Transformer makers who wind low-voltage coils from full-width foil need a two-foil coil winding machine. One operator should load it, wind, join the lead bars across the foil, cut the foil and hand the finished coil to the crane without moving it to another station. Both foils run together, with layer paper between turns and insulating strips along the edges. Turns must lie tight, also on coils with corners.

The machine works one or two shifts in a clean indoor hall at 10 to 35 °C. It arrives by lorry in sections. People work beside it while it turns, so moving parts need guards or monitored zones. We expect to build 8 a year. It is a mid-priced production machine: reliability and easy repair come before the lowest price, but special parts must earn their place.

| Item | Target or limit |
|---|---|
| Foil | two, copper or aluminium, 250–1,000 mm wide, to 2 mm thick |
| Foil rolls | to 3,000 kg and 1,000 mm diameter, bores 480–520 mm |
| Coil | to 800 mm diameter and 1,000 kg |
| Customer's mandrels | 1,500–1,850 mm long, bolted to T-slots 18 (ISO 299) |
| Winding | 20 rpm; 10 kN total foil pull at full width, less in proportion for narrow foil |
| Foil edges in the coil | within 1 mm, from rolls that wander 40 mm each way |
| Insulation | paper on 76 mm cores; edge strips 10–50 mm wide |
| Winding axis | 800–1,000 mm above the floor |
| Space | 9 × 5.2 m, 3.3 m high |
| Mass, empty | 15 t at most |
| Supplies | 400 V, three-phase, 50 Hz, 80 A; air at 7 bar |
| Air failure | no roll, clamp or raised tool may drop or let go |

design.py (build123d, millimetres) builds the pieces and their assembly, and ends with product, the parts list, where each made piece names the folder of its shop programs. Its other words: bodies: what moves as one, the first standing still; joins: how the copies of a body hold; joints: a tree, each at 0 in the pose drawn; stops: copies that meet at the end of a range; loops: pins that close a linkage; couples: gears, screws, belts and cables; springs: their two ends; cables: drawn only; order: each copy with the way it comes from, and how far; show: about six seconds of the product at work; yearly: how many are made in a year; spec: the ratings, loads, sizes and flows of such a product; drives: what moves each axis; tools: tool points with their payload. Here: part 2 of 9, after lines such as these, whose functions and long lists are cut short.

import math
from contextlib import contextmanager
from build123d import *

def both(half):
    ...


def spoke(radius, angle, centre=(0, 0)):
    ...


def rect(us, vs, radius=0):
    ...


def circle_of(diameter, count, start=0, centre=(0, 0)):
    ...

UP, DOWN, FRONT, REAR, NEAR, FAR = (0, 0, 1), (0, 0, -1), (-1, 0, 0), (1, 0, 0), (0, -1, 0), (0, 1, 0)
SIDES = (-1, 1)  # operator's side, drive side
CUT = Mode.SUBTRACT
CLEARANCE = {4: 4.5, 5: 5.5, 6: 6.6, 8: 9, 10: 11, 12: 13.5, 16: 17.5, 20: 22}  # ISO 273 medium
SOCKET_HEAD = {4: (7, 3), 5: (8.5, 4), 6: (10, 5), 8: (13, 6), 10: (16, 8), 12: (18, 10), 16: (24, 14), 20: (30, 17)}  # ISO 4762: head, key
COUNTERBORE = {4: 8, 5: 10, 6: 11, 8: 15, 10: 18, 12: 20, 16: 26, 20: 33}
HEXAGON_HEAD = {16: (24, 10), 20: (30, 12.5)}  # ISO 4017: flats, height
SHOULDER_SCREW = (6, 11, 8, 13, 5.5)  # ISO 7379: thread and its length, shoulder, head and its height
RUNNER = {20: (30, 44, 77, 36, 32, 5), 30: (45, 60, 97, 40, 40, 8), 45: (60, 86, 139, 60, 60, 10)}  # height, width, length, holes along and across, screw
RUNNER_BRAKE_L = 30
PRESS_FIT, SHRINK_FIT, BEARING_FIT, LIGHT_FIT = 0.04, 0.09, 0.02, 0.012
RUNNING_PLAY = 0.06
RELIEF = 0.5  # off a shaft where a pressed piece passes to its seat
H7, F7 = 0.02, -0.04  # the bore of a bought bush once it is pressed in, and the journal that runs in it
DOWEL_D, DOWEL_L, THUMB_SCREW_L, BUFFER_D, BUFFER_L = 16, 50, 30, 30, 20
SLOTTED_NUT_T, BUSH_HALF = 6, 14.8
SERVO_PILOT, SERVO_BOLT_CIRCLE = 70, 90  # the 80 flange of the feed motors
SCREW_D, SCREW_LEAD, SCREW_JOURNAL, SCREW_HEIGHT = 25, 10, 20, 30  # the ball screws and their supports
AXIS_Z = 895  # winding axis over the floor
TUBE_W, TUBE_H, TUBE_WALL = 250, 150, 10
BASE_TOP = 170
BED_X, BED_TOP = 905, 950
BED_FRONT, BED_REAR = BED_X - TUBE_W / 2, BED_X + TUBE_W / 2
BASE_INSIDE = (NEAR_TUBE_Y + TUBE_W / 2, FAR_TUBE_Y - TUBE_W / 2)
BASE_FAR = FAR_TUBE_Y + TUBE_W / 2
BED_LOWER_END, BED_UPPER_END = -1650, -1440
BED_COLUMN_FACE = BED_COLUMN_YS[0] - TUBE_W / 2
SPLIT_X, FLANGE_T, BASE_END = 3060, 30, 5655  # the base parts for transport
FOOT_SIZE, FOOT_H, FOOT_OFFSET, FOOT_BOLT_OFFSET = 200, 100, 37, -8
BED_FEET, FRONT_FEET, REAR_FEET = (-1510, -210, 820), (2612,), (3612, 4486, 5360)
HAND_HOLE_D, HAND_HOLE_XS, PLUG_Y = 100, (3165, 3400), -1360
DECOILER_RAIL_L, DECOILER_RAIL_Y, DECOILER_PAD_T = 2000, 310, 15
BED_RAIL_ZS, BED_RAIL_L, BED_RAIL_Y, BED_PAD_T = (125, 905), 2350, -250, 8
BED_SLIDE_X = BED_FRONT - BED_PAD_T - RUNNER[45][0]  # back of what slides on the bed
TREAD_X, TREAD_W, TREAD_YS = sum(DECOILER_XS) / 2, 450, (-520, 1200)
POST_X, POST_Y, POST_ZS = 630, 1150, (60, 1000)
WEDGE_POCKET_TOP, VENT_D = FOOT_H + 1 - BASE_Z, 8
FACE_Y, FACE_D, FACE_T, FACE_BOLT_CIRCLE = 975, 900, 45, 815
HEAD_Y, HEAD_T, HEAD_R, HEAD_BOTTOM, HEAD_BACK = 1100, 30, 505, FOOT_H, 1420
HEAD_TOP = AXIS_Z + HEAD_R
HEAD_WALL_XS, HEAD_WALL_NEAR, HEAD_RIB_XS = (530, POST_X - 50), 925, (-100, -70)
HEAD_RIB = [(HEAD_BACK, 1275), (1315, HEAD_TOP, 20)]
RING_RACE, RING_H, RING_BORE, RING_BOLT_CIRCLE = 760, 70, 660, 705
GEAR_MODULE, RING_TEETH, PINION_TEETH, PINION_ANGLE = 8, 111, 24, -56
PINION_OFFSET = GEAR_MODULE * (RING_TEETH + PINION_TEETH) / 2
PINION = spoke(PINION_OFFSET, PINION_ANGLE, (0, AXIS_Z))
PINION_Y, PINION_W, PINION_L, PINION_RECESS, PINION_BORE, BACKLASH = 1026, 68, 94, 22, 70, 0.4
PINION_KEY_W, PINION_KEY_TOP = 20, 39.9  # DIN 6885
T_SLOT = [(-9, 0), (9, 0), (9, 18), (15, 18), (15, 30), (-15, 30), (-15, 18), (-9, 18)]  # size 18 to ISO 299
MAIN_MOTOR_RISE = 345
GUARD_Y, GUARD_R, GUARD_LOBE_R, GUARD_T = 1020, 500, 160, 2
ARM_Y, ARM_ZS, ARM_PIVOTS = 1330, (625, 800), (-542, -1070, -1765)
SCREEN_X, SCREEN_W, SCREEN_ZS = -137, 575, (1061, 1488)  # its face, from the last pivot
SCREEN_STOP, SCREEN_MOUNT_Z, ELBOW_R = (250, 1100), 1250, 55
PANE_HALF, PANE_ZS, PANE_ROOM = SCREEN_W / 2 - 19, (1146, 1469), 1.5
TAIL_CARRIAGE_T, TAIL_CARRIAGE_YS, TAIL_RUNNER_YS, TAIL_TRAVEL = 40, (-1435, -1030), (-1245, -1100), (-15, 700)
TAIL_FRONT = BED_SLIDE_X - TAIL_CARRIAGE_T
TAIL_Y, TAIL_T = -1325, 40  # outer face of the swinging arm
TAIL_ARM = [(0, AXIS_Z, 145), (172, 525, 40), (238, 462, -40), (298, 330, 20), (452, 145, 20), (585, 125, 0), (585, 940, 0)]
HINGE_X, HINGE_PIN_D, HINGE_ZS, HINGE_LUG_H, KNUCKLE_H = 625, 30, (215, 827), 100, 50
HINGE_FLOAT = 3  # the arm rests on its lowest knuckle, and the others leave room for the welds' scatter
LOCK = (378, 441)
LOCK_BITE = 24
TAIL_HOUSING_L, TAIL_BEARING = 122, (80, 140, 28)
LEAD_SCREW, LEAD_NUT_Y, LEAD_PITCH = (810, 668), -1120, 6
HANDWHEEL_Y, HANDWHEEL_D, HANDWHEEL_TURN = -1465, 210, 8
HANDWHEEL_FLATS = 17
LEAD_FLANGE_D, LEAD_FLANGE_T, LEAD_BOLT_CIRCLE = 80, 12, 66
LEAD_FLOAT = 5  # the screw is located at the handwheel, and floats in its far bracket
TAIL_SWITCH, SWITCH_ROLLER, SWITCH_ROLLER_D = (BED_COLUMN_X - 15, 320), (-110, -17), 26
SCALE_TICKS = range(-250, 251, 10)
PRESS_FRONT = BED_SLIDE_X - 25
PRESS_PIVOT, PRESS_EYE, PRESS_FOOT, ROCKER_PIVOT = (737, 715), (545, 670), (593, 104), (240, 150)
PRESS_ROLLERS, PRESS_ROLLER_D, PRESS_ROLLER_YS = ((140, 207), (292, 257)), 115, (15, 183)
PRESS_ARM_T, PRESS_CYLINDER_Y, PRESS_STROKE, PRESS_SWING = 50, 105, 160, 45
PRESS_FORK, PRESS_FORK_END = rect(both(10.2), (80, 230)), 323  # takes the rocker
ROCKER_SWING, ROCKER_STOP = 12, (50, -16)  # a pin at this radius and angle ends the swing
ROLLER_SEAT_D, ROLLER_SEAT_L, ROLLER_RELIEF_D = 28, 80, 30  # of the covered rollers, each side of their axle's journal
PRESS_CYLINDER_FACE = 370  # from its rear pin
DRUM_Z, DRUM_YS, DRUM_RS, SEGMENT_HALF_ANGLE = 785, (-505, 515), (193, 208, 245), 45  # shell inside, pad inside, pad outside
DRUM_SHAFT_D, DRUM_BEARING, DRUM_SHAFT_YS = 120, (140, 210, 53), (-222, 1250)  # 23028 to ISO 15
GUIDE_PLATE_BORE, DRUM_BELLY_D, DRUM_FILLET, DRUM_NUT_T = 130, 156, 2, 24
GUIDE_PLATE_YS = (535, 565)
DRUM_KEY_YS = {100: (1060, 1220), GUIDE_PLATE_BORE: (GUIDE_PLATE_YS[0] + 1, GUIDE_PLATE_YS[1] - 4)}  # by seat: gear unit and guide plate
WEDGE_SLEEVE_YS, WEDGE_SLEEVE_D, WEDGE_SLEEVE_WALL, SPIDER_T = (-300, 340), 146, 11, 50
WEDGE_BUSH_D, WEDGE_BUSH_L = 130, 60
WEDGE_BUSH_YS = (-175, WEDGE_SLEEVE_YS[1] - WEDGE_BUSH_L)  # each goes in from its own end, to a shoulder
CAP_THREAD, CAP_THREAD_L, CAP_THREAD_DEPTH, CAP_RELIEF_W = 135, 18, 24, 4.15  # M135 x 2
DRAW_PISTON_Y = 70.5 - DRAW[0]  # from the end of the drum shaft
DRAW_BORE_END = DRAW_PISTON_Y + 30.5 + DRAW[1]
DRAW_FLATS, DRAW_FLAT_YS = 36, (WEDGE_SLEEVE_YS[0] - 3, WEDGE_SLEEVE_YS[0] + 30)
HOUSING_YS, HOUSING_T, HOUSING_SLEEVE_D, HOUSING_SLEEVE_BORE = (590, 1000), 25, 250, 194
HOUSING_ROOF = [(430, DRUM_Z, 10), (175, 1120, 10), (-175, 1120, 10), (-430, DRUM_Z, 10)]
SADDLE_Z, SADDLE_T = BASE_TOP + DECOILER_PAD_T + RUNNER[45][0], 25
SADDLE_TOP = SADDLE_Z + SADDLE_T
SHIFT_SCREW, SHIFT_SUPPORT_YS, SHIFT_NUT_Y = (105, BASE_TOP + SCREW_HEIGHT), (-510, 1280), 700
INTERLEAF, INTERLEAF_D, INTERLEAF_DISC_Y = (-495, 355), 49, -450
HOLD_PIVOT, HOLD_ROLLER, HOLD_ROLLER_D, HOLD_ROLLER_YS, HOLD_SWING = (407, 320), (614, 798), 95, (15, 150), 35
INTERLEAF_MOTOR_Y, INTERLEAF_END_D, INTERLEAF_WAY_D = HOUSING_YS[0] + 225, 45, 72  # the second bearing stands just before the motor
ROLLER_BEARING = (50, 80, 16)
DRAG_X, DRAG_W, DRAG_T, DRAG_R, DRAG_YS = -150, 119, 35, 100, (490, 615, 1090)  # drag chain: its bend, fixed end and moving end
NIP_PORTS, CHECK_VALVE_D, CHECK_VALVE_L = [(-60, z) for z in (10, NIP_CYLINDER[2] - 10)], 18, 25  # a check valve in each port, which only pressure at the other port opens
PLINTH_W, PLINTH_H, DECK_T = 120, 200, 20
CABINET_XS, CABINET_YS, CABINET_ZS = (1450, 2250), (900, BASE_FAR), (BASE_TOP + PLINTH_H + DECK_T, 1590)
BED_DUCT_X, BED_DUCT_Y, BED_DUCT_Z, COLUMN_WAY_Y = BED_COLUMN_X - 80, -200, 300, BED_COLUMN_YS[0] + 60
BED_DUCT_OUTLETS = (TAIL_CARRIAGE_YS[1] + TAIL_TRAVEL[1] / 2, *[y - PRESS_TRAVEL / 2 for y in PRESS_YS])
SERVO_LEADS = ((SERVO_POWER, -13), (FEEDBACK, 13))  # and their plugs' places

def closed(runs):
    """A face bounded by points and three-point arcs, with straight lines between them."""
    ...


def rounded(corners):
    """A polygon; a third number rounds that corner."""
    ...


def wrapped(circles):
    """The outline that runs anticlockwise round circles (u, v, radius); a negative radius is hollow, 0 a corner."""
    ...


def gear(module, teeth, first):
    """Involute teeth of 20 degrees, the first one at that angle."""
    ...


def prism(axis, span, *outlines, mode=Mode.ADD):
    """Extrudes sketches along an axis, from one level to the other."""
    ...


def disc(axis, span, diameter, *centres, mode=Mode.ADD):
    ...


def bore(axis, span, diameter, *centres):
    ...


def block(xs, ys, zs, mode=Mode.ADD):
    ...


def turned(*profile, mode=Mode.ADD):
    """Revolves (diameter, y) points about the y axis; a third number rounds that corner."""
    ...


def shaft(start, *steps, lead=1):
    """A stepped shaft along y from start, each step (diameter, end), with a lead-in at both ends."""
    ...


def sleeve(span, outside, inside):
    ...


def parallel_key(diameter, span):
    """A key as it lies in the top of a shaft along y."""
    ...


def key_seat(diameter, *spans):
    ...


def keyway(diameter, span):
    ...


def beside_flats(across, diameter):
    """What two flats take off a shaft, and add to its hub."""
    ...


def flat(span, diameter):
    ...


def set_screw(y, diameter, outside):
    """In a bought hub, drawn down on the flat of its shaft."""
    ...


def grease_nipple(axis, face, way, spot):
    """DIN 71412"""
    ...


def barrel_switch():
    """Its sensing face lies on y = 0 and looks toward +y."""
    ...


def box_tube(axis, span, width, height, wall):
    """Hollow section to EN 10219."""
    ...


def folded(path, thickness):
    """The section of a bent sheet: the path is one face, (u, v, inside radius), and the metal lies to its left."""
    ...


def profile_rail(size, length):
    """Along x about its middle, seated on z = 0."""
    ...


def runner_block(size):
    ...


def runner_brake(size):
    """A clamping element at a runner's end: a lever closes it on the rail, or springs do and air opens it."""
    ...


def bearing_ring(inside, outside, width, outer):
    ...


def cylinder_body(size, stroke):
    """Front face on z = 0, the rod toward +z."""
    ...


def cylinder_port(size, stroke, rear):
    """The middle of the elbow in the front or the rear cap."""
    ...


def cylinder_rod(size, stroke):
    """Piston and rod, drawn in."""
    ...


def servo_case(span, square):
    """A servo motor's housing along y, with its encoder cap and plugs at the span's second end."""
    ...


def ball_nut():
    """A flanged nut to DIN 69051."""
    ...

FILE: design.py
def drag_chain(width, wall, radius, ys):
    """Its bend looks to -y, and its lower end is screwed down."""
    (bend, fixed, moving), inside = ys, both(width / 2 - wall)
    for span, half, mode in ((both(width / 2), DRAG_T / 2, Mode.ADD), (inside, DRAG_T / 2 - 5, CUT)):
        outer, inner = ([[(fixed, -r)], [spoke(r, a, (bend, 0)) for a in (270, 180, 90)], [(moving, r)]] for r in (radius + half, radius - half))
        prism("x", span, closed(outer + [run[::-1] for run in inner[::-1]]), mode=mode)
    block(inside, (fixed - 40, fixed), (-radius, 0), CUT)  # the open end bracket
    prism("z", (-radius, 2 * radius), *[rect(inside, (y, y + 25)) for y in range(bend + 10, max(ys) - 70, 46)], mode=CUT)  # between the cross bars


def screw_holes(name):
    """The clearance holes, counterbores, tapped holes and cable ways that the fitting list gives this piece, and the screws that come with a bought one."""
    if name in HOLES:
        add([Solid.make_cylinder(hole["d"] / 2, hole["depth"], Plane(hole["at"], z_dir=hole["along"])) for hole in HOLES[name]], mode=CUT)
    for (standard, m, length, tall), seats in KITS.get(name, {}).items():
        one = make_socket_screw(m, length, tall) if standard == "ISO4762" else make_hexagon_bolt(m, length)
        add([aim(spot, way) * one for spot, way in seats])


# --- Standard parts


def make_socket_screw(m, length, tall=0):  # ISO 4762; with a taller head it stops a runner
    head, key = SOCKET_HEAD[m]
    with BuildPart() as piece:
        disc("z", (0, m + tall), head)
        chamfer(piece.edges().group_by(Axis.Z)[-1], m / 10)
        disc("z", (-length, 0), m)
        prism("z", (m * 0.45 + tall, m + tall), circle_of(key / math.cos(math.pi / 6), 6), mode=CUT)
    return piece.part


def make_shoulder_screw(length):  # ISO 7379; its shoulder keeps a guard from being drawn in
    m, thread_length, shoulder, head, height = SHOULDER_SCREW
    with BuildPart() as piece:
        disc("z", (0, height), head)
        chamfer(piece.edges().group_by(Axis.Z)[-1], m / 10)
        disc("z", (-length, 0), shoulder)
        disc("z", (-length - thread_length, -length), m)
        prism("z", (height * 0.4, height), circle_of(shoulder / 2 / math.cos(math.pi / 6), 6), mode=CUT)
    return piece.part


def make_hexagon_bolt(m, length):  # ISO 4017
    flats, height = HEXAGON_HEAD[m]
    with BuildPart() as piece:
        prism("z", (0, height), circle_of(flats / math.cos(math.pi / 6), 6))
        disc("z", (-length, 0), m)
    return piece.part


def make_screw_set(name):  # the like screws of one row or pattern, as one item of the parts list
    m, length, spots = SCREW_SETS[name]
    one = make_socket_screw(m, length)
    with BuildPart() as piece:
        with Locations(*spots):
            add(one)
    return piece.part


def make_runner_block_45():
    with BuildPart() as piece:
        runner_block(45)
        screw_holes("Runner block 45")
    return piece.part


def make_runner_block_30():
    with BuildPart() as piece:
        runner_block(30)
        screw_holes("Runner block 30")
    return piece.part


def make_runner_block_20():
    with BuildPart() as piece:
        runner_block(20)
        screw_holes("Runner block 20")
    return piece.part


def make_braked_runner_block_45():
    with BuildPart() as piece:
        runner_block(45)
        runner_brake(45)
        screw_holes("Braked runner block 45")
    return piece.part


def make_braked_runner_block_30():
    with BuildPart() as piece:
        runner_block(30)
        runner_brake(30)
        screw_holes("Braked runner block 30")
    return piece.part


def make_braked_runner_block_20():
    with BuildPart() as piece:
        runner_block(20)
        runner_brake(20)  # its springs hold 600 N
        screw_holes("Braked runner block 20")
    return piece.part


def make_locking_runner_block_30():
    with BuildPart() as piece:
        runner_block(30)
        runner_brake(30)
        x, y = -(RUNNER[30][2] + RUNNER_BRAKE_L) / 2, RUNNER[30][1] / 2
        disc("y", (y - 3, y + 20), 16, (x, 22))
        prism("y", (y + 12, y + 20), wrapped([(x, 22, 7), (x - 60, 22, 5)]))  # clamping lever
        screw_holes("Locking runner block 30")
    return piece.part


def make_ball_nut():
    with BuildPart() as piece:
        ball_nut()
        screw_holes("Ball nut")
    return piece.part


def make_screw_support():
    with BuildPart() as piece:
        prism("y", both(15), [(-44, -SCREW_HEIGHT), (44, -SCREW_HEIGHT), (44, 0), (24, 0), (24, 26, 4), (-24, 26, 4), (-24, 0), (-44, 0)])
        bore("y", both(15), SCREW_JOURNAL + RUNNING_PLAY)
        screw_holes("Screw support")
    return piece.part


def make_screw_coupling():
    with BuildPart() as piece:
        near, far = SCREW_JOURNAL - LIGHT_FIT, 19 - LIGHT_FIT
        turned((near, -25), (40, -25), (40, -9), (34, -9), (34, 9), (40, 9), (40, 25), (far, 25), (far, 0), (near, 0))
        set_screw(-17, SCREW_JOURNAL, 40)
        set_screw(17, 19, 40)
    return piece.part


def make_feed_motor_case():
    with BuildPart() as piece:
        prism("y", (0, 8), rect(both(40), both(40), 5))
        disc("y", (-3, 0), SERVO_PILOT - 0.03)
        servo_case((8, 112), 76)
        bore("y", (8, 112), 13, *circle_of(SERVO_BOLT_CIRCLE, 4, 45))  # flutes for the screws
        bore("y", (-3, 60), 19.1)
        screw_holes("Feed motor case")
    return piece.part


def make_feed_motor_shaft():
    with BuildPart() as piece:
        shaft(-35, (19, 59.9))
        flat((-35, -8), 19)
    return piece.part


def make_stop_button():
    with BuildPart() as piece:
        turned((0, -38), (40, -38, 10), (40, -22), (28, -20), (28, -2), (56, -2), (56, 0), (22, 0), (22, 20), (0, 20))
    return piece.part


def make_dowel_pin():  # ISO 2338
    with BuildPart() as piece:
        disc("z", (0, DOWEL_L), DOWEL_D)
        chamfer(piece.edges().filter_by(GeomType.CIRCLE), DOWEL_D / 10)
    return piece.part


def make_thumb_screw():  # DIN 653
    with BuildPart() as piece:
        disc("z", (0, THUMB_SCREW_L), 6)
        disc("z", (THUMB_SCREW_L, THUMB_SCREW_L + 5), 24)
    return piece.part


def make_buffer():  # a rubber stop on a stud
    with BuildPart() as piece:
        turned((0, -BUFFER_L), (BUFFER_D, -BUFFER_L, 2), (BUFFER_D, 0), (8, 0), (8, 8), (0, 8))
    return piece.part


# --- Base and front bed


def wedge_pocket(x, side):
    half, back = FOOT_SIZE / 2 + 1, side * (FOOT_OFFSET - FOOT_SIZE / 2 - 1)
    return [(x - half, side * TUBE_W * 0.6), (x - half, back, 9), (x + half, back, 9), (x + half, side * TUBE_W * 0.6)]


def closed_tube(axis, span, width, wall):
    """A base tube that is welded shut at both ends, with a vent in its underside."""
    box_tube(axis, span, width, TUBE_H, wall)
    bore("z", (-TUBE_H / 2, 0), VENT_D, (span[0] + 100, 0) if axis == "x" else (0, span[0] + 100))


def side_tube(span, feet, side):
    """A base tube along x, with pockets for the levelling wedges open to that side."""
    box_tube("x", span, TUBE_W, TUBE_H, TUBE_WALL)
    for x in feet:
        prism("z", (-TUBE_H / 2, WEDGE_POCKET_TOP), wedge_pocket(x, side), mode=CUT)


def make_bed_lower_tube():
    with BuildPart() as piece:
        side_tube((BED_LOWER_END, BASE_FAR), BED_FEET, 1)
        screw_holes("Bed lower tube")
    return piece.part


def make_bed_upper_tube():
    with BuildPart() as piece:
        box_tube("y", (BED_UPPER_END, BASE_FAR), TUBE_W, TUBE_H, TUBE_WALL)
        bore("z", (0, TUBE_H), HAND_HOLE_D, (0, PLUG_Y))
        screw_holes("Bed upper tube")
    return piece.part


def make_bed_column():
    with BuildPart() as piece:
        box_tube("z", (0, BED_TOP - TUBE_H - BASE_TOP), 100, TUBE_W, 8)
        screw_holes("Bed column")
    return piece.part


def make_near_front_tube():
    with BuildPart() as piece:
        side_tube((BED_REAR, SPLIT_X - FLANGE_T), FRONT_FEET, -1)
        screw_holes("Near front tube")
    return piece.part


def make_far_front_tube():
    with BuildPart() as piece:
        side_tube((BED_REAR, SPLIT_X - FLANGE_T), FRONT_FEET, 1)
        screw_holes("Far front tube")
    return piece.part


def make_near_rear_tube():
    with BuildPart() as piece:
        side_tube((SPLIT_X + FLANGE_T, BASE_END), REAR_FEET, -1)
        bore("z", (0, TUBE_H), HAND_HOLE_D, *[(x, 0) for x in HAND_HOLE_XS])
        screw_holes("Near rear tube")
    return piece.part


def make_far_rear_tube():
    with BuildPart() as piece:
        side_tube((SPLIT_X + FLANGE_T, BASE_END), REAR_FEET, 1)
        bore("z", (0, TUBE_H), HAND_HOLE_D, *[(x, 0) for x in HAND_HOLE_XS])
        screw_holes("Far rear tube")
    return piece.part


def make_stand_tube():  # under the far side plate
    with BuildPart() as piece:
        closed_tube("x", (0, SPLIT_X - FLANGE_T - TUBE_W - BED_REAR), TUBE_W, TUBE_WALL)
    return piece.part


def make_middle_tube():  # under the paper trolleys
    with BuildPart() as piece:
        box_tube("x", (0, SPLIT_X - FLANGE_T - TUBE_W - BED_REAR), 100, TUBE_H, 8)
        screw_holes("Middle tube")
    return piece.part


def make_wide_cross_tube():
    with BuildPart() as piece:
        closed_tube("y", BASE_INSIDE, TUBE_W, TUBE_WALL)
    return piece.part


def make_rail_tube():
    with BuildPart() as piece:
        closed_tube("y", BASE_INSIDE, 100, 8)
    return piece.part


def make_cabinet_plinth():
    with BuildPart() as piece:
        box_tube("x", CABINET_XS, PLINTH_W, PLINTH_H, TUBE_WALL)
        screw_holes("Cabinet plinth")
    return piece.part


def make_cabinet_deck():  # carries the cabinet's whole floor over the trolleys' tails
    with BuildPart() as piece:
        prism("z", (0, DECK_T), rect(CABINET_XS, CABINET_YS, 5))
        screw_holes("Cabinet deck")
    return piece.part


def make_joint_flange():
    with BuildPart() as piece:
        block((-FLANGE_T, 0), both(TUBE_W / 2 + 8), both(TUBE_H / 2 + 3))
        screw_holes("Joint flange")
    return piece.part


def make_foot_seat():  # fills the tube over a levelling wedge
    with BuildPart() as piece:
        block(both(FOOT_SIZE / 2), both(65), (0, BASE_TOP - TUBE_WALL - FOOT_H))
        screw_holes("Foot seat")
    return piece.part


def make_levelling_wedge():
    with BuildPart() as piece:
        prism("z", (0, 20), rect(both(FOOT_SIZE / 2 - 12), both(FOOT_SIZE / 2 - 12), 6))  # damping pad
        prism("z", (20, FOOT_H), rect(both(FOOT_SIZE / 2), both(FOOT_SIZE / 2), 8))
        bore("y", (-FOOT_SIZE / 2, 14 - FOOT_SIZE / 2), 42, (0, 62))
        prism("y", (-FOOT_SIZE / 2, 14 - FOOT_SIZE / 2), circle_of(27.7, 6, 0, (0, 62)))  # adjusting screw
        screw_holes("Levelling wedge")
    return piece.part


def make_decoiler_rail_pad():
    with BuildPart() as piece:
        block(both(32.5), both(DECOILER_RAIL_L / 2), (0, DECOILER_PAD_T))
        screw_holes("Decoiler rail pad")
    return piece.part


def make_bed_rail_pad():
    with BuildPart() as piece:
        block((-BED_PAD_T, 0), both(BED_RAIL_L / 2), both(22.5))
        screw_holes("Bed rail pad")
    return piece.part


def make_tread_plate():
    with BuildPart() as piece:
        prism("z", (0, 5), rect(both(TREAD_W / 2), TREAD_YS, 5))
        screw_holes("Tread plate")
    return piece.part


def make_head_post_pad():
    with BuildPart() as piece:
        block((-60, 0), both(220), both(50))
    return piece.part


def make_head_post_plate():
    with BuildPart() as piece:
        block((50, 90), both(220), POST_ZS)
    return piece.part


def make_head_post():
    with BuildPart() as piece:
        box_tube("z", POST_ZS, 100, 400, 12)
        screw_holes("Head post")
    return piece.part


def make_tube_plug():
    with BuildPart() as piece:
        disc("z", (0, 3), HAND_HOLE_D + 6)
        disc("z", (-12, 0), HAND_HOLE_D + SHRINK_FIT)
        bore("z", (-12, 0), HAND_HOLE_D - 6)
    return piece.part


# --- Headstock and control arm


def make_head_plate():
    with BuildPart() as piece:
        prism("y", (0, HEAD_T), wrapped([(0, AXIS_Z, HEAD_R), (-125, HEAD_BOTTOM, 0), (HEAD_WALL_XS[0], HEAD_BOTTOM, 0), (HEAD_WALL_XS[0], HEAD_TOP, 0)]))
        bore("y", (0, HEAD_T), 180, PINION)  # centres the gear unit
        bore("y", (0, HEAD_T), 200, (100, AXIS_Z + 160))  # reaches the ring's grease nipples and takes a sling
        screw_holes("Head plate")
    return piece.part


def make_head_wall():
    with BuildPart() as piece:
        prism("x", HEAD_WALL_XS, [(HEAD_WALL_NEAR, HEAD_BOTTOM), (HEAD_BACK, HEAD_BOTTOM), *HEAD_RIB, (1040, HEAD_TOP), (HEAD_WALL_NEAR, 1285)])
        screw_holes("Head wall")
    return piece.part


def make_head_rib():
    with BuildPart() as piece:
        prism("x", HEAD_RIB_XS, [(HEAD_Y + HEAD_T, HEAD_BOTTOM + HEAD_T), (HEAD_BACK, HEAD_BOTTOM + HEAD_T), *HEAD_RIB, (HEAD_Y + HEAD_T, HEAD_TOP - 10)])
        screw_holes("Head rib")
    return piece.part


def make_head_sole():
    with BuildPart() as piece:
        block((-120, HEAD_WALL_XS[0]), (HEAD_Y + HEAD_T, HEAD_BACK), (0, HEAD_T))
        screw_holes("Head sole")
    return piece.part


def make_head_shelf():
    with BuildPart() as piece:
        prism("z", (0, 20), [(0, 0), (0, 260), (-355, 260, 20), (-395, 0)])
    return piece.part


def make_head_gusset():
    with BuildPart() as piece:
        prism("z", (0, 20), [(0, 0), (-150, 0), (-150, -20), (0, -90)])
    return piece.part


def make_slewing_inner_ring():
    with BuildPart() as piece:
        sleeve((-RING_H, 0), RING_RACE - 0.2, RING_BORE)
        for s in SIDES:
            grease_nipple("z", s * RING_BORE / 2, -s, (0, -RING_H / 2))
        screw_holes("Slewing inner ring")
    return piece.part


def make_slewing_outer_ring():
    with BuildPart() as piece:
        prism("y", (0, RING_H), gear(GEAR_MODULE, RING_TEETH, PINION_ANGLE + 180 / RING_TEETH))
        bore("y", (0, RING_H), RING_RACE)
        screw_holes("Slewing outer ring")
    return piece.part


def make_faceplate():
    with BuildPart() as piece:
        spigot = RING_RACE - 0.1  # centres it in the slewing ring
        turned((24, 30), (225, 30), (225, 0), (FACE_D - 4, 0), (FACE_D, 2), (FACE_D, FACE_T), (spigot, FACE_T), (spigot, FACE_T + 5), (24, FACE_T + 5))
        for angle in range(0, 180, 45):
            extrude(rounded(T_SLOT).rotate(Axis.Y, angle), amount=FACE_D / 2, both=True, mode=CUT)
        screw_holes("Faceplate")
    return piece.part


def make_pinion():
    with BuildPart() as piece:
        prism("y", (0, PINION_W), gear(GEAR_MODULE, PINION_TEETH, 90))
        disc("y", (PINION_W, PINION_L), 120)
        bore("y", (0, PINION_RECESS), 96)
        bore("y", (0, PINION_L), PINION_BORE)
        block(both(PINION_KEY_W / 2), (0, PINION_L), (0, PINION_KEY_TOP), CUT)
    return piece.part


def make_pinion_end_plate():
    with BuildPart() as piece:
        shaft(-8, (90, 0))
        screw_holes("Pinion end plate")
    return piece.part


def make_main_gear_motor():
    with BuildPart() as piece:
        disc("y", (-5, 0), 179.9)
        disc("y", (0, 22), 400)
        disc("y", (22, 110), 260)
        prism("y", (110, 430), wrapped([(0, 0, 150), (0, MAIN_MOTOR_RISE, 150)]))  # gear case
        for span, d in (((430, 460), 400), ((460, 1150), 385), ((1150, 1280), 400)):  # flange, stator, fan cowl
            disc("y", span, d, (0, MAIN_MOTOR_RISE))
        fillet(piece.edges().group_by(Axis.Y)[-1], 25)
        block((150, 290), (520, 760), (MAIN_MOTOR_RISE - 110, MAIN_MOTOR_RISE + 110))  # terminal box
        disc("z", (MAIN_MOTOR_RISE - 225, MAIN_MOTOR_RISE), 26, (-60, 1170))  # brake release
        disc("z", (MAIN_MOTOR_RISE - 235, MAIN_MOTOR_RISE - 220), 50, (-60, 1170))
        bore("y", (-5, 200), PINION_BORE + 0.1)
        screw_holes("Main gear motor")
    return piece.part


def make_main_gear_shaft():
    with BuildPart() as piece:
        tip, shoulder = (PINION_Y + y - HEAD_Y - HEAD_T for y in (PINION_RECESS + 1, PINION_L))
        shaft(tip, (PINION_BORE + BEARING_FIT, shoulder), (85, -5.1), (PINION_BORE, 199.9))
        prism("z", (0, PINION_KEY_TOP - 0.4), rect(both(PINION_KEY_W / 2), (tip + 1, shoulder - 1), 9.9))  # its key
        screw_holes("Main gear shaft")
    return piece.part


def guard_half(span, inset):
    prism("y", span, wrapped([(0, 0, GUARD_R - inset), (PINION_OFFSET, 0, GUARD_LOBE_R - inset)]), mode=CUT if inset else Mode.ADD)
    block(both(2 * GUARD_R), span, (-GUARD_R, 0.5), CUT)


def make_gear_guard_face():
    with BuildPart() as piece:
        guard_half(both(GUARD_T / 2), 0)
        bore("y", both(GUARD_T), FACE_D + 12)
        screw_holes("Gear guard face")
    return piece.part


def make_gear_guard_rim():
    with BuildPart() as piece:
        for inset in (0, GUARD_T):
            guard_half(both((HEAD_Y - GUARD_Y - GUARD_T) / 2), inset)
    return piece.part


def make_index_sensor():
    with BuildPart() as piece:
        prism("y", both(15), [(0, -45), (0, 45), (-6, 45), (-6, 10), (-70, 10), (-80, 35), (-125, 10), (-100, -35), (-60, -10), (-6, -10), (-6, -45)])
        prism("y", both(15), [(-125, -12), (-80, 13), (-74, 2), (-119, -23)], mode=CUT)
        screw_holes("Index sensor")
    return piece.part


def arm_elbow(x, z, toward, joint_z):
    """A cast elbow of the support arm, from a level tube to an upright joint."""
    rise = math.copysign(1, joint_z - z)
    bend = Axis((x + toward * ELBOW_R, 0, z + rise * ELBOW_R), (0, toward * rise, 0))
    revolve(Face(Wire.make_circle(47, Plane((x + toward * ELBOW_R, 0, z), z_dir=REAR))), bend, 90)
    disc("x", (x + toward * (ELBOW_R - 2), x + toward * 80), 98, (0, z))
    disc("z", (z + rise * (ELBOW_R - 2), joint_z), 108, (x, 0))


def make_support_arm_root():
    with BuildPart() as piece:
        reach = HEAD_RIB_XS[0] - ARM_PIVOTS[0]
        prism("x", (reach - 15, reach), rect(both(65), (ARM_ZS[1] - 75, ARM_ZS[1] + 75), 10))
        disc("x", (ELBOW_R, reach), 76, (0, ARM_ZS[1]))
        arm_elbow(0, ARM_ZS[1], 1, 712.1)
        bore("z", (712, 765), 60.1)
        screw_holes("Support arm root")
    return piece.part


def make_support_arm_link():
    with BuildPart() as piece:
        reach = ARM_PIVOTS[1] - ARM_PIVOTS[0]
        disc("x", (reach + ELBOW_R, -ELBOW_R), 76, (0, ARM_ZS[0]))
        for x, toward in ((0, -1), (reach, 1)):
            arm_elbow(x, ARM_ZS[0], toward, 712)
            disc("z", (712, 764), 60, (x, 0))
    return piece.part


def make_support_arm_beam():  # its height is set once
    with BuildPart() as piece:
        reach = ARM_PIVOTS[2] - ARM_PIVOTS[1]
        arm_elbow(0, ARM_ZS[1] + 12, -1, 712.1)
        prism("y", both(40), [(-70, 775), (-70, 850), (-150, 885, 30), (-600, 885), (reach - 40, 880), (reach - 40, 835), (-610, 745, 20), (-150, 745, 30)])
        prism("y", both(48), rect((-635, -170), (742, 882), 30))  # side covers
        disc("z", (850, 890), 96, (reach, 0))
        bore("z", (712, 765), 60.1)
        bore("z", (840, 890), 50.1, (reach, 0))
    return piece.part


def make_support_arm_head():
    with BuildPart() as piece:
        disc("z", (841, 891), 50)
        disc("z", (890.1, 1200), 76)
        prism("y", both(45), rect((SCREEN_X + 70, 42), (1190, 1310), 15))
        block((SCREEN_X + 60, SCREEN_X + 75), both(75), (1175, 1325))
        screw_holes("Support arm head")
    return piece.part


def make_control_panel():
    with BuildPart() as piece:
        prism("x", (0, 22), rect(both(SCREEN_W / 2), SCREEN_ZS, 8))
        block((22, 60), both(220), (1100, 1440))
        block((0, 3), both(PANE_HALF + PANE_ROOM), (PANE_ZS[0] - PANE_ROOM, PANE_ZS[1] + PANE_ROOM), CUT)  # the pane lies on elastic glue
        disc("x", (-8, 0), 26, *[(170 - 36 * k, SCREEN_STOP[1]) for k in range(12)])
        bore("x", (0, 22), 22, SCREEN_STOP)
        screw_holes("Control panel")
    return piece.part


def make_control_panel_glass():
    with BuildPart() as piece:
        block((0, 3), both(PANE_HALF), PANE_ZS)
    return piece.part


# --- Tailstock


def make_bed_rail():
    with BuildPart() as piece:
        profile_rail(45, BED_RAIL_L)
        screw_holes("Bed rail")
    return piece.part


def make_tail_carriage():
    with BuildPart() as piece:
        prism("x", (-TAIL_CARRIAGE_T, 0), rect(TAIL_CARRIAGE_YS, (70, 960), 6))
        screw_holes("Tail carriage")
    return piece.part


def make_hinge_knuckle():
    with BuildPart() as piece:
        prism("z", both(KNUCKLE_H / 2), [(TAIL_FRONT - HINGE_X, -35), (TAIL_FRONT - HINGE_X, 35), (-35, 35, 34), (-35, -35, 34)])
        bore("z", both(KNUCKLE_H), HINGE_PIN_D)
    return piece.part


def make_lock_bracket():  # the closed arm bears on it
    with BuildPart() as piece:
        prism("y", (0, 50), [(TAIL_FRONT - LOCK[0], -100), (TAIL_FRONT - LOCK[0], 120), (-45, 50, 30), (-45, -50, 30)])
        bore("y", (0, 50), 24)
        screw_holes("Lock bracket")
    return piece.part


def make_lead_nut_bracket():
    with BuildPart() as piece:
        prism("y", (0, 40), [(BED_SLIDE_X - LEAD_SCREW[0], -60), (45, -45, 20), (45, 45, 20), (BED_SLIDE_X - LEAD_SCREW[0], 60)])
        bore("y", (0, 40), 50)
        screw_holes("Lead nut bracket")
    return piece.part


def make_lead_screw_bracket():
    with BuildPart() as piece:
        prism("y", (0, 20), [(-30, 35, 10), (-30, -35, 10), (100, -75, 10), (150, -75, 10), (150, -5, 10), (95, -5, 10), (30, 35, 10)])
        bore("y", (0, 20), 26)
        screw_holes("Lead screw bracket")
    return piece.part


def make_lead_screw_bush():
    with BuildPart() as piece:
        sleeve((0, 20), 26 + PRESS_FIT, 20 + H7)
    return piece.part


def make_lead_screw():
    with BuildPart() as piece:
        shaft(HANDWHEEL_Y + 5, (20 + F7, BED_COLUMN_FACE + 0.1), (30, -20 - LEAD_FLOAT), (20 + F7, 0))
        prism("y", (HANDWHEEL_Y + 5, HANDWHEEL_Y + 30), *beside_flats(HANDWHEEL_FLATS, 20), mode=CUT)
    return piece.part


def make_lead_nut():
    with BuildPart() as piece:
        sleeve((0, 40), 50 + PRESS_FIT, 30.1)
        sleeve((-LEAD_FLANGE_T, 0), LEAD_FLANGE_D, 30.1)
        screw_holes("Lead nut")
    return piece.part


def make_stop_collar():
    with BuildPart() as piece:
        sleeve((0, 15), 54, 30 - PRESS_FIT)
    return piece.part


def make_handwheel():
    with BuildPart() as piece:
        revolve(Face(Wire.make_circle(12, Plane((HANDWHEEL_D / 2 - 12, 0, 0)))), Axis.Y)
        disc("y", (-6, 44.9), 50)
        prism("y", both(6), [(-16, -90), (16, -90), (22, 0), (16, 90), (-16, 90), (-22, 0)])
        disc("y", (-80, 0), 24, (0, HANDWHEEL_D / 2 - 20))
        bore("y", (5, 45), 20 + F7 - BEARING_FIT)
        prism("y", (5, 30), *beside_flats(HANDWHEEL_FLATS, 20))
    return piece.part


def make_tail_arm():
    with BuildPart() as piece:
        prism("y", (0, TAIL_T), wrapped(TAIL_ARM))
        bore("y", (0, TAIL_T), 170, (0, AXIS_Z))
        bore("y", (0, TAIL_T), 24.5, LOCK)
        screw_holes("Tail arm")
    return piece.part


def make_hinge_lug():
    with BuildPart() as piece:
        prism("z", both(HINGE_LUG_H / 2), [(-105, -30), (32, -30, 25), (32, 30, 25), (-40, 30), (-40, 0), (-105, 0)])
        bore("z", both(HINGE_LUG_H), 38)
    return piece.part


def make_hinge_pin():
    with BuildPart() as piece:
        seat = HINGE_LUG_H / 2 + HINGE_FLOAT
        shaft(-100, (HINGE_PIN_D + F7, seat), (HINGE_PIN_D + PRESS_FIT, seat + KNUCKLE_H), (42, seat + KNUCKLE_H + 8))
    return piece.part


def make_lock_boss():
    with BuildPart() as piece:
        turned((24.5, 0), (125, 0), (125, -10), (84, -12), (84, -45), (24.5, -45))
    return piece.part


def make_lock_screw():
    with BuildPart() as piece:
        shaft(-85, (34, -75), (60, -45), (24, TAIL_T + LOCK_BITE))
        bore("z", (-30, -8), 12, (0, -60))
    return piece.part


def make_lock_lever():
    with BuildPart() as piece:
        disc("z", (-170, -8), 12 + PRESS_FIT)
        with Locations((0, 0, -170)):
            Sphere(19)
    return piece.part


def make_tail_housing():
    with BuildPart() as piece:
        d, outside, width = TAIL_BEARING
        turned((outside, -TAIL_HOUSING_L), (226, -TAIL_HOUSING_L), (230, 2 - TAIL_HOUSING_L), (230, 0), (169.95, 0), (169.95, TAIL_T), (outside, TAIL_T), (outside, TAIL_T - width), (128, TAIL_T - width), (128, width - TAIL_HOUSING_L), (outside, width - TAIL_HOUSING_L))
        screw_holes("Tail housing")
    return piece.part


def make_tail_bearing_outer_ring():
    with BuildPart() as piece:
        bearing_ring(*TAIL_BEARING, True)
    return piece.part


def make_tail_bearing_inner_ring():
    with BuildPart() as piece:
        bearing_ring(*TAIL_BEARING, False)
    return piece.part


def make_tail_spindle():
    with BuildPart() as piece:
        shaft(-160, (60, -140), (TAIL_BEARING[0], 3 - TAIL_HOUSING_L), (TAIL_BEARING[0] + BEARING_FIT, TAIL_T), (96, 48), (275, 70), (100 - PRESS_FIT, 75))  # its spigot centres the chuck
        screw_holes("Tail spindle")
    return piece.part


def make_tail_lock_nut():
    with BuildPart() as piece:
        turned((TAIL_BEARING[0], -15), (105, -15), (105, -3), (95, 0), (TAIL_BEARING[0], 0))
        bore("y", (-15, 0), 8, *circle_of(105, 4))
    return piece.part


def make_tail_chuck():
    with BuildPart() as piece:
        turned((100, 0), (305, 0), (315, 5), (315, 112), (309, 115), (100, 115))
        for angle in (0, 120, 240):
            jaw = rounded([(115, 45), (165, 45), (165, 85), (150, 85), (150, 125), (135, 125), (135, 168), (100, 168), (100, 150), (115, 150)])
            extrude(jaw.moved(Rot(0, angle, 0) * Plane.YZ.location), amount=20, both=True)
        screw_holes("Tail chuck")
    return piece.part


def make_grease_line_cover():
    with BuildPart() as piece:
        prism("y", (-8, 0), folded([(130, 835), (470, 690, 4), (470, 275)], 18))
        screw_holes("Grease line cover")
    return piece.part


def make_tail_flag():  # breaks the beam that proves the arm shut
    with BuildPart() as piece:
        prism("y", (0, 4), [(112, 985), (148, 985), (185, 1185, 3), (160, 1190, 3)])
    return piece.part


def make_service_socket():
    with BuildPart() as piece:
        prism("y", (-70, 0), rect(both(42), both(42), 6))
        block(both(42), (-6, 0), (30, 85))
        bore("y", (-70, -62), 40)
        bore("y", (-62, -45), 6, *circle_of(22, 3, 90))
        screw_holes("Service socket")
    return piece.part


def make_tail_switch():
    with BuildPart() as piece:
        prism("y", (-32, 0), rect(both(18), both(42), 4))
        disc("y", (0, 8), 12)
        block((SWITCH_ROLLER[0], -18), (-20, -14), both(8))
        disc("z", both(14), SWITCH_ROLLER_D, SWITCH_ROLLER)
    return piece.part


def make_tail_dog():  # trips the limit switch when the tailstock is run back
    with BuildPart() as piece:
        tip = TAIL_SWITCH[0] + SWITCH_ROLLER[0] + 10 - BED_SLIDE_X
        prism("y", (0, 8), [(0, -20), (tip, -20, 5), (tip, 20, 5), (0, 20)])
    return piece.part


def make_proximity_switch():
    with BuildPart() as piece:
        barrel_switch()
    return piece.part


def make_lead_screw_guard():
    with BuildPart() as piece:
        prism("y", (-450, -20), folded([(55, -45), (55, 20), (80, 20)], 3))
    return piece.part

def make_bed_duct():
    with BuildPart() as piece:
        trunking(2200, 80, 60)
        prism("z", (0, 40), *[rect((x - 25, x + 25), (-56, -4), 5) for x in (BED_DUCT_Y - y for y in BED_DUCT_OUTLETS)], mode=CUT)  # outlets
        screw_holes("Bed duct")
    return piece.part


def make_bed_scale():
    with BuildPart() as piece:
        block((-3, 0), both(280), both(10))
        prism("x", (-3, -2.7), *[rect((y - 0.15, y + 0.15), (0, 10)) for y in SCALE_TICKS], mode=CUT)
        screw_holes("Bed scale")
    return piece.part


# --- Pressing arms


def make_press_slide():
    with BuildPart() as piece:
        prism("x", (PRESS_FRONT, BED_SLIDE_X), rect(both(100), (60, 977), 4))
        prism("x", (PRESS_FRONT, BED_SLIDE_X), rect(both(30), (520, 830), 29), mode=CUT)
        screw_holes("Press slide")
    return piece.part


def make_press_cheek():
    with BuildPart() as piece:
        block(both(25), both(35), (196 - PRESS_PIVOT[1], 851 - PRESS_PIVOT[1]))
        bore("y", both(35), 25)
    return piece.part


def make_press_foot_plate():
    with BuildPart() as piece:
        prism("x", (PRESS_FRONT - 20, PRESS_FRONT), rect(both(185), (40, 170), 6))
        screw_holes("Press foot plate")
    return piece.part


def make_press_foot_lug():
    with BuildPart() as piece:
        prism("y", both(30), wrapped([(0, 0, 26), (PRESS_FRONT - 20 - PRESS_FOOT[0], -60, 0), (PRESS_FRONT - 20 - PRESS_FOOT[0], 20, 0)]))
        bore("y", both(30), 32)
    return piece.part


def make_press_arm():
    with BuildPart() as piece:
        prism("y", both(PRESS_ARM_T / 2), wrapped([(*PRESS_PIVOT, 37), (645, 700, -25), (*PRESS_EYE, 45), (565, 560, -20), (300, 225, -60), (*ROCKER_PIVOT, 34), (335, 170, 72)]))
        bore("y", both(PRESS_ARM_T), 32, PRESS_PIVOT)
        bore("y", both(PRESS_ARM_T), 38, PRESS_EYE)
        bore("y", both(PRESS_ARM_T), 20, ROCKER_PIVOT)
        bore("y", both(PRESS_ARM_T), DOWEL_D, spoke(*ROCKER_STOP, ROCKER_PIVOT))
        prism("x", (190, PRESS_FORK_END), PRESS_FORK, mode=CUT)
    return piece.part


def make_press_arm_bush():  # bored to clear the press size of its pin
    with BuildPart() as piece:
        sleeve(both(29.8), 32 + PRESS_FIT, 25.1)
    return piece.part


def make_press_pivot_pin():
    with BuildPart() as piece:
        shaft(-100, (25 + PRESS_FIT, 100))
    return piece.part


def make_press_foot_pin():
    with BuildPart() as piece:
        shaft(-172, (25 + PRESS_FIT, 172))
    return piece.part


def make_press_eye_pin():
    with BuildPart() as piece:
        shaft(-125, (30 + PRESS_FIT, 125))
    return piece.part


def make_press_eye_spacer():  # also the bush of the eye pin
    with BuildPart() as piece:
        end = PRESS_CYLINDER_Y - 18.6
        turned((30.1, 1), (37, 1), (38 + PRESS_FIT, 3), (38 + PRESS_FIT, PRESS_ARM_T / 2), (50, PRESS_ARM_T / 2), (50, end), (30.1, end))
    return piece.part


def make_press_cylinder():
    with BuildPart() as piece:
        cylinder_body(125, PRESS_STROKE)
        (x, _, front), (_, _, rear) = (cylinder_port(125, PRESS_STROKE, end) for end in (False, True))
        disc("x", (x - CHECK_VALVE_L, x), CHECK_VALVE_D, (0, front), (0, rear))  # stop valves let the arm yield to the coil, and shut to keep it up when the air fails
        disc("z", (rear, front), 4, *[(x + 7 - CHECK_VALVE_L, y) for y in both(3)])  # their pilot tubes
        block(both(62), both(66), (32 - PRESS_CYLINDER_FACE, 50 - PRESS_CYLINDER_FACE))
        for s in SIDES:
            prism("y", (s * 30.2, s * 65), wrapped([(0, -PRESS_CYLINDER_FACE, 26), (45, 33 - PRESS_CYLINDER_FACE, 0), (-45, 33 - PRESS_CYLINDER_FACE, 0)]))
        bore("y", both(70), 25, (0, -PRESS_CYLINDER_FACE))
    return piece.part


def make_press_cylinder_rod():
    with BuildPart() as piece:
        eye = math.dist(PRESS_FOOT, PRESS_EYE) - PRESS_CYLINDER_FACE
        cylinder_rod(125, PRESS_STROKE)
        prism("z", (65, 85), circle_of(47, 6))
        disc("z", (85, 105), 50)
        disc("z", (105, eye - 25), 36)
        disc("y", both(18.5), 70, (0, eye))
        bore("y", both(20), 30, (0, eye))
    return piece.part


def make_rocker():
    with BuildPart() as piece:
        radius, angle = ROCKER_STOP
        ends = [spoke(radius, angle + swing, ROCKER_PIVOT) for swing in both(ROCKER_SWING)]
        prism("y", both(10), wrapped([(*ROCKER_PIVOT, 26), (*ends[0], 21), (*PRESS_ROLLERS[1], 34), (*PRESS_ROLLERS[0], 34)]))
        ends = [spoke(radius, angle + swing, ROCKER_PIVOT) for swing in both(ROCKER_SWING - math.degrees(1.45 / radius))]
        prism("y", both(10), wrapped([(*end, DOWEL_D / 2 + 1.5) for end in ends]), mode=CUT)  # for the stop pin
        bore("y", both(10), 26, ROCKER_PIVOT)
        bore("y", both(10), 38, *PRESS_ROLLERS)
    return piece.part


def make_fork_pin():
    with BuildPart() as piece:
        shaft(-PRESS_ARM_T / 2, (20 + PRESS_FIT, -11), (20 + F7, PRESS_ARM_T / 2))
    return piece.part


def make_roller_bush():
    with BuildPart() as piece:
        sleeve(both(BUSH_HALF), 38 + PRESS_FIT, 30 + H7)
    return piece.part


def make_press_roller_core():
    with BuildPart() as piece:
        near, far = PRESS_ROLLER_YS
        seat = near + ROLLER_SEAT_L
        turned((ROLLER_SEAT_D, near), (105, near), (105, far), (66, far), (66, far - 25), (ROLLER_RELIEF_D, far - 25), (ROLLER_RELIEF_D, seat), (ROLLER_SEAT_D, seat))
    return piece.part


def make_press_roller_tyre():
    with BuildPart() as piece:
        sleeve(PRESS_ROLLER_YS, PRESS_ROLLER_D, 105)
    return piece.part


# --- Decoilers


def make_decoiler_rail():
    with BuildPart() as piece:
        profile_rail(45, DECOILER_RAIL_L)
        screw_holes("Decoiler rail")
    return piece.part


def make_saddle():
    with BuildPart() as piece:
        prism("z", (0, SADDLE_T), rect(both(435), (HOUSING_YS[0] + HOUSING_T, 1150), 0))
        screw_holes("Saddle")
    return piece.part


def housing_wall(outline):
    prism("y", (0, HOUSING_T), outline)
    bore("y", (0, HOUSING_T), HOUSING_SLEEVE_D, (0, DRUM_Z))
    bore("y", (0, HOUSING_T), 44, HOLD_PIVOT)


def make_housing_front():
    with BuildPart() as piece:
        housing_wall([(-430, 230), (470, 230), (470, 390, 20), (430, 390), *HOUSING_ROOF, (-430, 470, 20), (-570, 430, 30), (-570, 288, 30), (-430, 288, 10)])
        bore("y", (0, HOUSING_T), INTERLEAF_WAY_D, INTERLEAF)
        bore("y", (0, ROLLER_BEARING[2]), ROLLER_BEARING[1], INTERLEAF)
        block((DRAG_X - DRAG_W / 2 - 5, DRAG_X + DRAG_W / 2 + 5), (0, HOUSING_T), (0, SADDLE_Z + 2), CUT)  # passes over the drag chain
        screw_holes("Housing front")
    return piece.part


def make_housing_back():
    with BuildPart() as piece:
        housing_wall([(-430, SADDLE_TOP), (470, SADDLE_TOP), (470, 390, 20), (430, 390), *HOUSING_ROOF])
        screw_holes("Housing back")
    return piece.part


def make_housing_web():
    with BuildPart() as piece:
        block(both(7.5), (HOUSING_YS[0] + HOUSING_T, HOUSING_YS[1] - HOUSING_T), (0, 650))
    return piece.part


def make_housing_sleeve():
    with BuildPart() as piece:
        near, far, (_, seat, width) = HOUSING_YS[0] - 5, HOUSING_YS[1], DRUM_BEARING
        turned((seat, near), (HOUSING_SLEEVE_D, near), (HOUSING_SLEEVE_D, far), (seat, far), (seat, far - width), (HOUSING_SLEEVE_BORE, far - width), (HOUSING_SLEEVE_BORE, near + width), (seat, near + width))
    return piece.part


def make_housing_cover():
    with BuildPart() as piece:
        prism("y", (HOUSING_YS[0], HOUSING_YS[1] + 80), folded([(-430, 500), *HOUSING_ROOF[::-1], (430, 600)], 3))
        screw_holes("Housing cover")
    return piece.part


def make_shift_nut_holder():
    with BuildPart() as piece:
        block(both(40), (0, 50), (-25, SADDLE_Z - SHIFT_SCREW[1]))
        bore("y", (0, 50), 40)
        screw_holes("Shift nut holder")
    return piece.part


def make_shift_screw():
    with BuildPart() as piece:
        shaft(SHIFT_SUPPORT_YS[0] - 20, (SCREW_JOURNAL, SHIFT_SUPPORT_YS[0] + 15.1), (SCREW_D, SHIFT_SUPPORT_YS[1] - 15.1), (SCREW_JOURNAL, BASE_FAR - 23))
        flat((BASE_FAR - 50, BASE_FAR - 23), SCREW_JOURNAL)
    return piece.part


def make_shift_motor_plate():
    with BuildPart() as piece:
        prism("y", (0, 12), rect(both(50), (-95, 44), 5))
        bore("y", (0, 12), SERVO_PILOT)
        screw_holes("Shift motor plate")
    return piece.part


def make_drum_bearing_outer_ring():
    with BuildPart() as piece:
        bearing_ring(*DRUM_BEARING, True)
    return piece.part


def make_drum_bearing_inner_ring():
    with BuildPart() as piece:
        bearing_ring(*DRUM_BEARING, False)
        chamfer(piece.edges().filter_by(GeomType.CIRCLE).group_by(SortBy.RADIUS)[0], DRUM_FILLET)
    return piece.part


def make_drum_shaft():  # each bearing comes from its own end, and every shoulder has a radius
    with BuildPart() as piece:
        (start, end), (front, back), (journal, _, width), r = DRUM_SHAFT_YS, GUIDE_PLATE_YS, DRUM_BEARING, DRUM_FILLET
        near, far = HOUSING_YS[0] - 5, HOUSING_YS[1]
        arbor, hub, seat, tail = DRUM_SHAFT_D - 0.1, GUIDE_PLATE_BORE + SHRINK_FIT, journal + BEARING_FIT, 100 + PRESS_FIT
        turned((0, start), (arbor - 4, start), (arbor, start + 2), (arbor, front - 20, 30), (hub, front), (hub, back, r), (journal - 1, back), (journal - 1, near - 2), (seat, near),
               (seat, near + width, r), (DRUM_BELLY_D, near + width), (DRUM_BELLY_D, far - width), (seat, far - width, r), (seat, far - 3), (journal, far - 3),
               (journal, far + DRUM_NUT_T + 3), (tail, far + DRUM_NUT_T + 3, r), (tail, end - 2), (tail - 4, end), (0, end))
        bore("y", DRUM_SHAFT_YS, 42)
        for diameter, span in DRUM_KEY_YS.items():
            key_seat(diameter, span)
        screw_holes("Drum shaft")
    return piece.part


def make_drum_keys():  # for the gear unit and the guide plate
    with BuildPart() as piece:
        for diameter, span in DRUM_KEY_YS.items():
            parallel_key(diameter, span)
    return piece.part


def make_drum_lock_nut():
    with BuildPart() as piece:
        turned((DRUM_BEARING[0], 0), (160, 0), (180, 6), (180, DRUM_NUT_T), (DRUM_BEARING[0], DRUM_NUT_T))
        bore("y", (0, DRUM_NUT_T), 14, *circle_of(180, 4))
    return piece.part


def make_drum_gear_motor():
    with BuildPart() as piece:
        disc("y", (0, 20), 340)
        disc("y", (20, 70), 220)
        prism("y", (70, 240), wrapped([(0, 0, 115), (0, -260, 100)]))
        prism("y", (240, 500), rect(both(90), (-350, -170), 30))
        disc("x", (-100, 0), 26, *[(420 + 2 * x, -260) for _, x in SERVO_LEADS])  # plugs
        bore("y", (0, 30), 186)
        bore("y", (0, 240), 130.1)
        screw_holes("Drum gear motor")
    return piece.part


def make_drum_gear_hub():
    with BuildPart() as piece:
        sleeve((30, 244), 130, 100)
        keyway(100, (30, 244))
    return piece.part


def make_draw_cylinder():
    with BuildPart() as piece:
        end = DRAW_BORE_END
        turned((42, 0), (130, 0), (130, 14), (50, 14), (50, 50), (225, 50), (225, end + 19), (70, end + 19), (70, end + 99), (0, end + 99), (0, end), (200, end), (200, 70), (42, 70))
        screw_holes("Draw cylinder")
    return piece.part


def make_draw_piston():
    with BuildPart() as piece:
        disc("y", (DRAW_PISTON_Y, DRAW_PISTON_Y + 30), 199.8)
        bore("y", (DRAW_PISTON_Y, DRAW_PISTON_Y + 27.5), 30)
    return piece.part


def make_draw_rod():
    with BuildPart() as piece:
        near, far = WEDGE_SLEEVE_YS[0], DRUM_SHAFT_YS[1] + DRAW_PISTON_Y
        shaft(near - 3, (40, far), (30, far + 24.5))
        prism("y", DRAW_FLAT_YS, *beside_flats(DRAW_FLATS, 40), mode=CUT)  # for a spanner
        screw_holes("Draw rod")
    return piece.part


def make_wedge_cap():
    with BuildPart() as piece:
        turned((COUNTERBORE[16], -26), (76, -26), (WEDGE_SLEEVE_D, -8), (WEDGE_SLEEVE_D, 0), (CAP_THREAD - 3.5, 0), (CAP_THREAD - 3.5, CAP_RELIEF_W), (CAP_THREAD, CAP_RELIEF_W), (CAP_THREAD, CAP_THREAD_L),
               (DRUM_SHAFT_D + 2, CAP_THREAD_L), (DRUM_SHAFT_D + 2, 0), (41, 0), (41, -3), (CLEARANCE[16], -3), (CLEARANCE[16], -16), (COUNTERBORE[16], -16))
        bore("y", (-26, -18), 6, *circle_of(56, 2))  # for a pin spanner
    return piece.part


def make_wedge_sleeve():
    with BuildPart() as piece:
        sleeve(WEDGE_SLEEVE_YS, WEDGE_SLEEVE_D, WEDGE_SLEEVE_D - 2 * WEDGE_SLEEVE_WALL)
        bore("y", (WEDGE_SLEEVE_YS[0], WEDGE_SLEEVE_YS[0] + CAP_THREAD_DEPTH), CAP_THREAD)
        bore("y", (WEDGE_SLEEVE_YS[0], WEDGE_BUSH_YS[0]), WEDGE_BUSH_D + 2 * RELIEF)
        for y in WEDGE_BUSH_YS:
            bore("y", (y, y + WEDGE_BUSH_L), WEDGE_BUSH_D)
    return piece.part


def make_wedge_bush():
    with BuildPart() as piece:
        sleeve((0, WEDGE_BUSH_L), WEDGE_BUSH_D + PRESS_FIT, DRUM_SHAFT_D)
    return piece.part
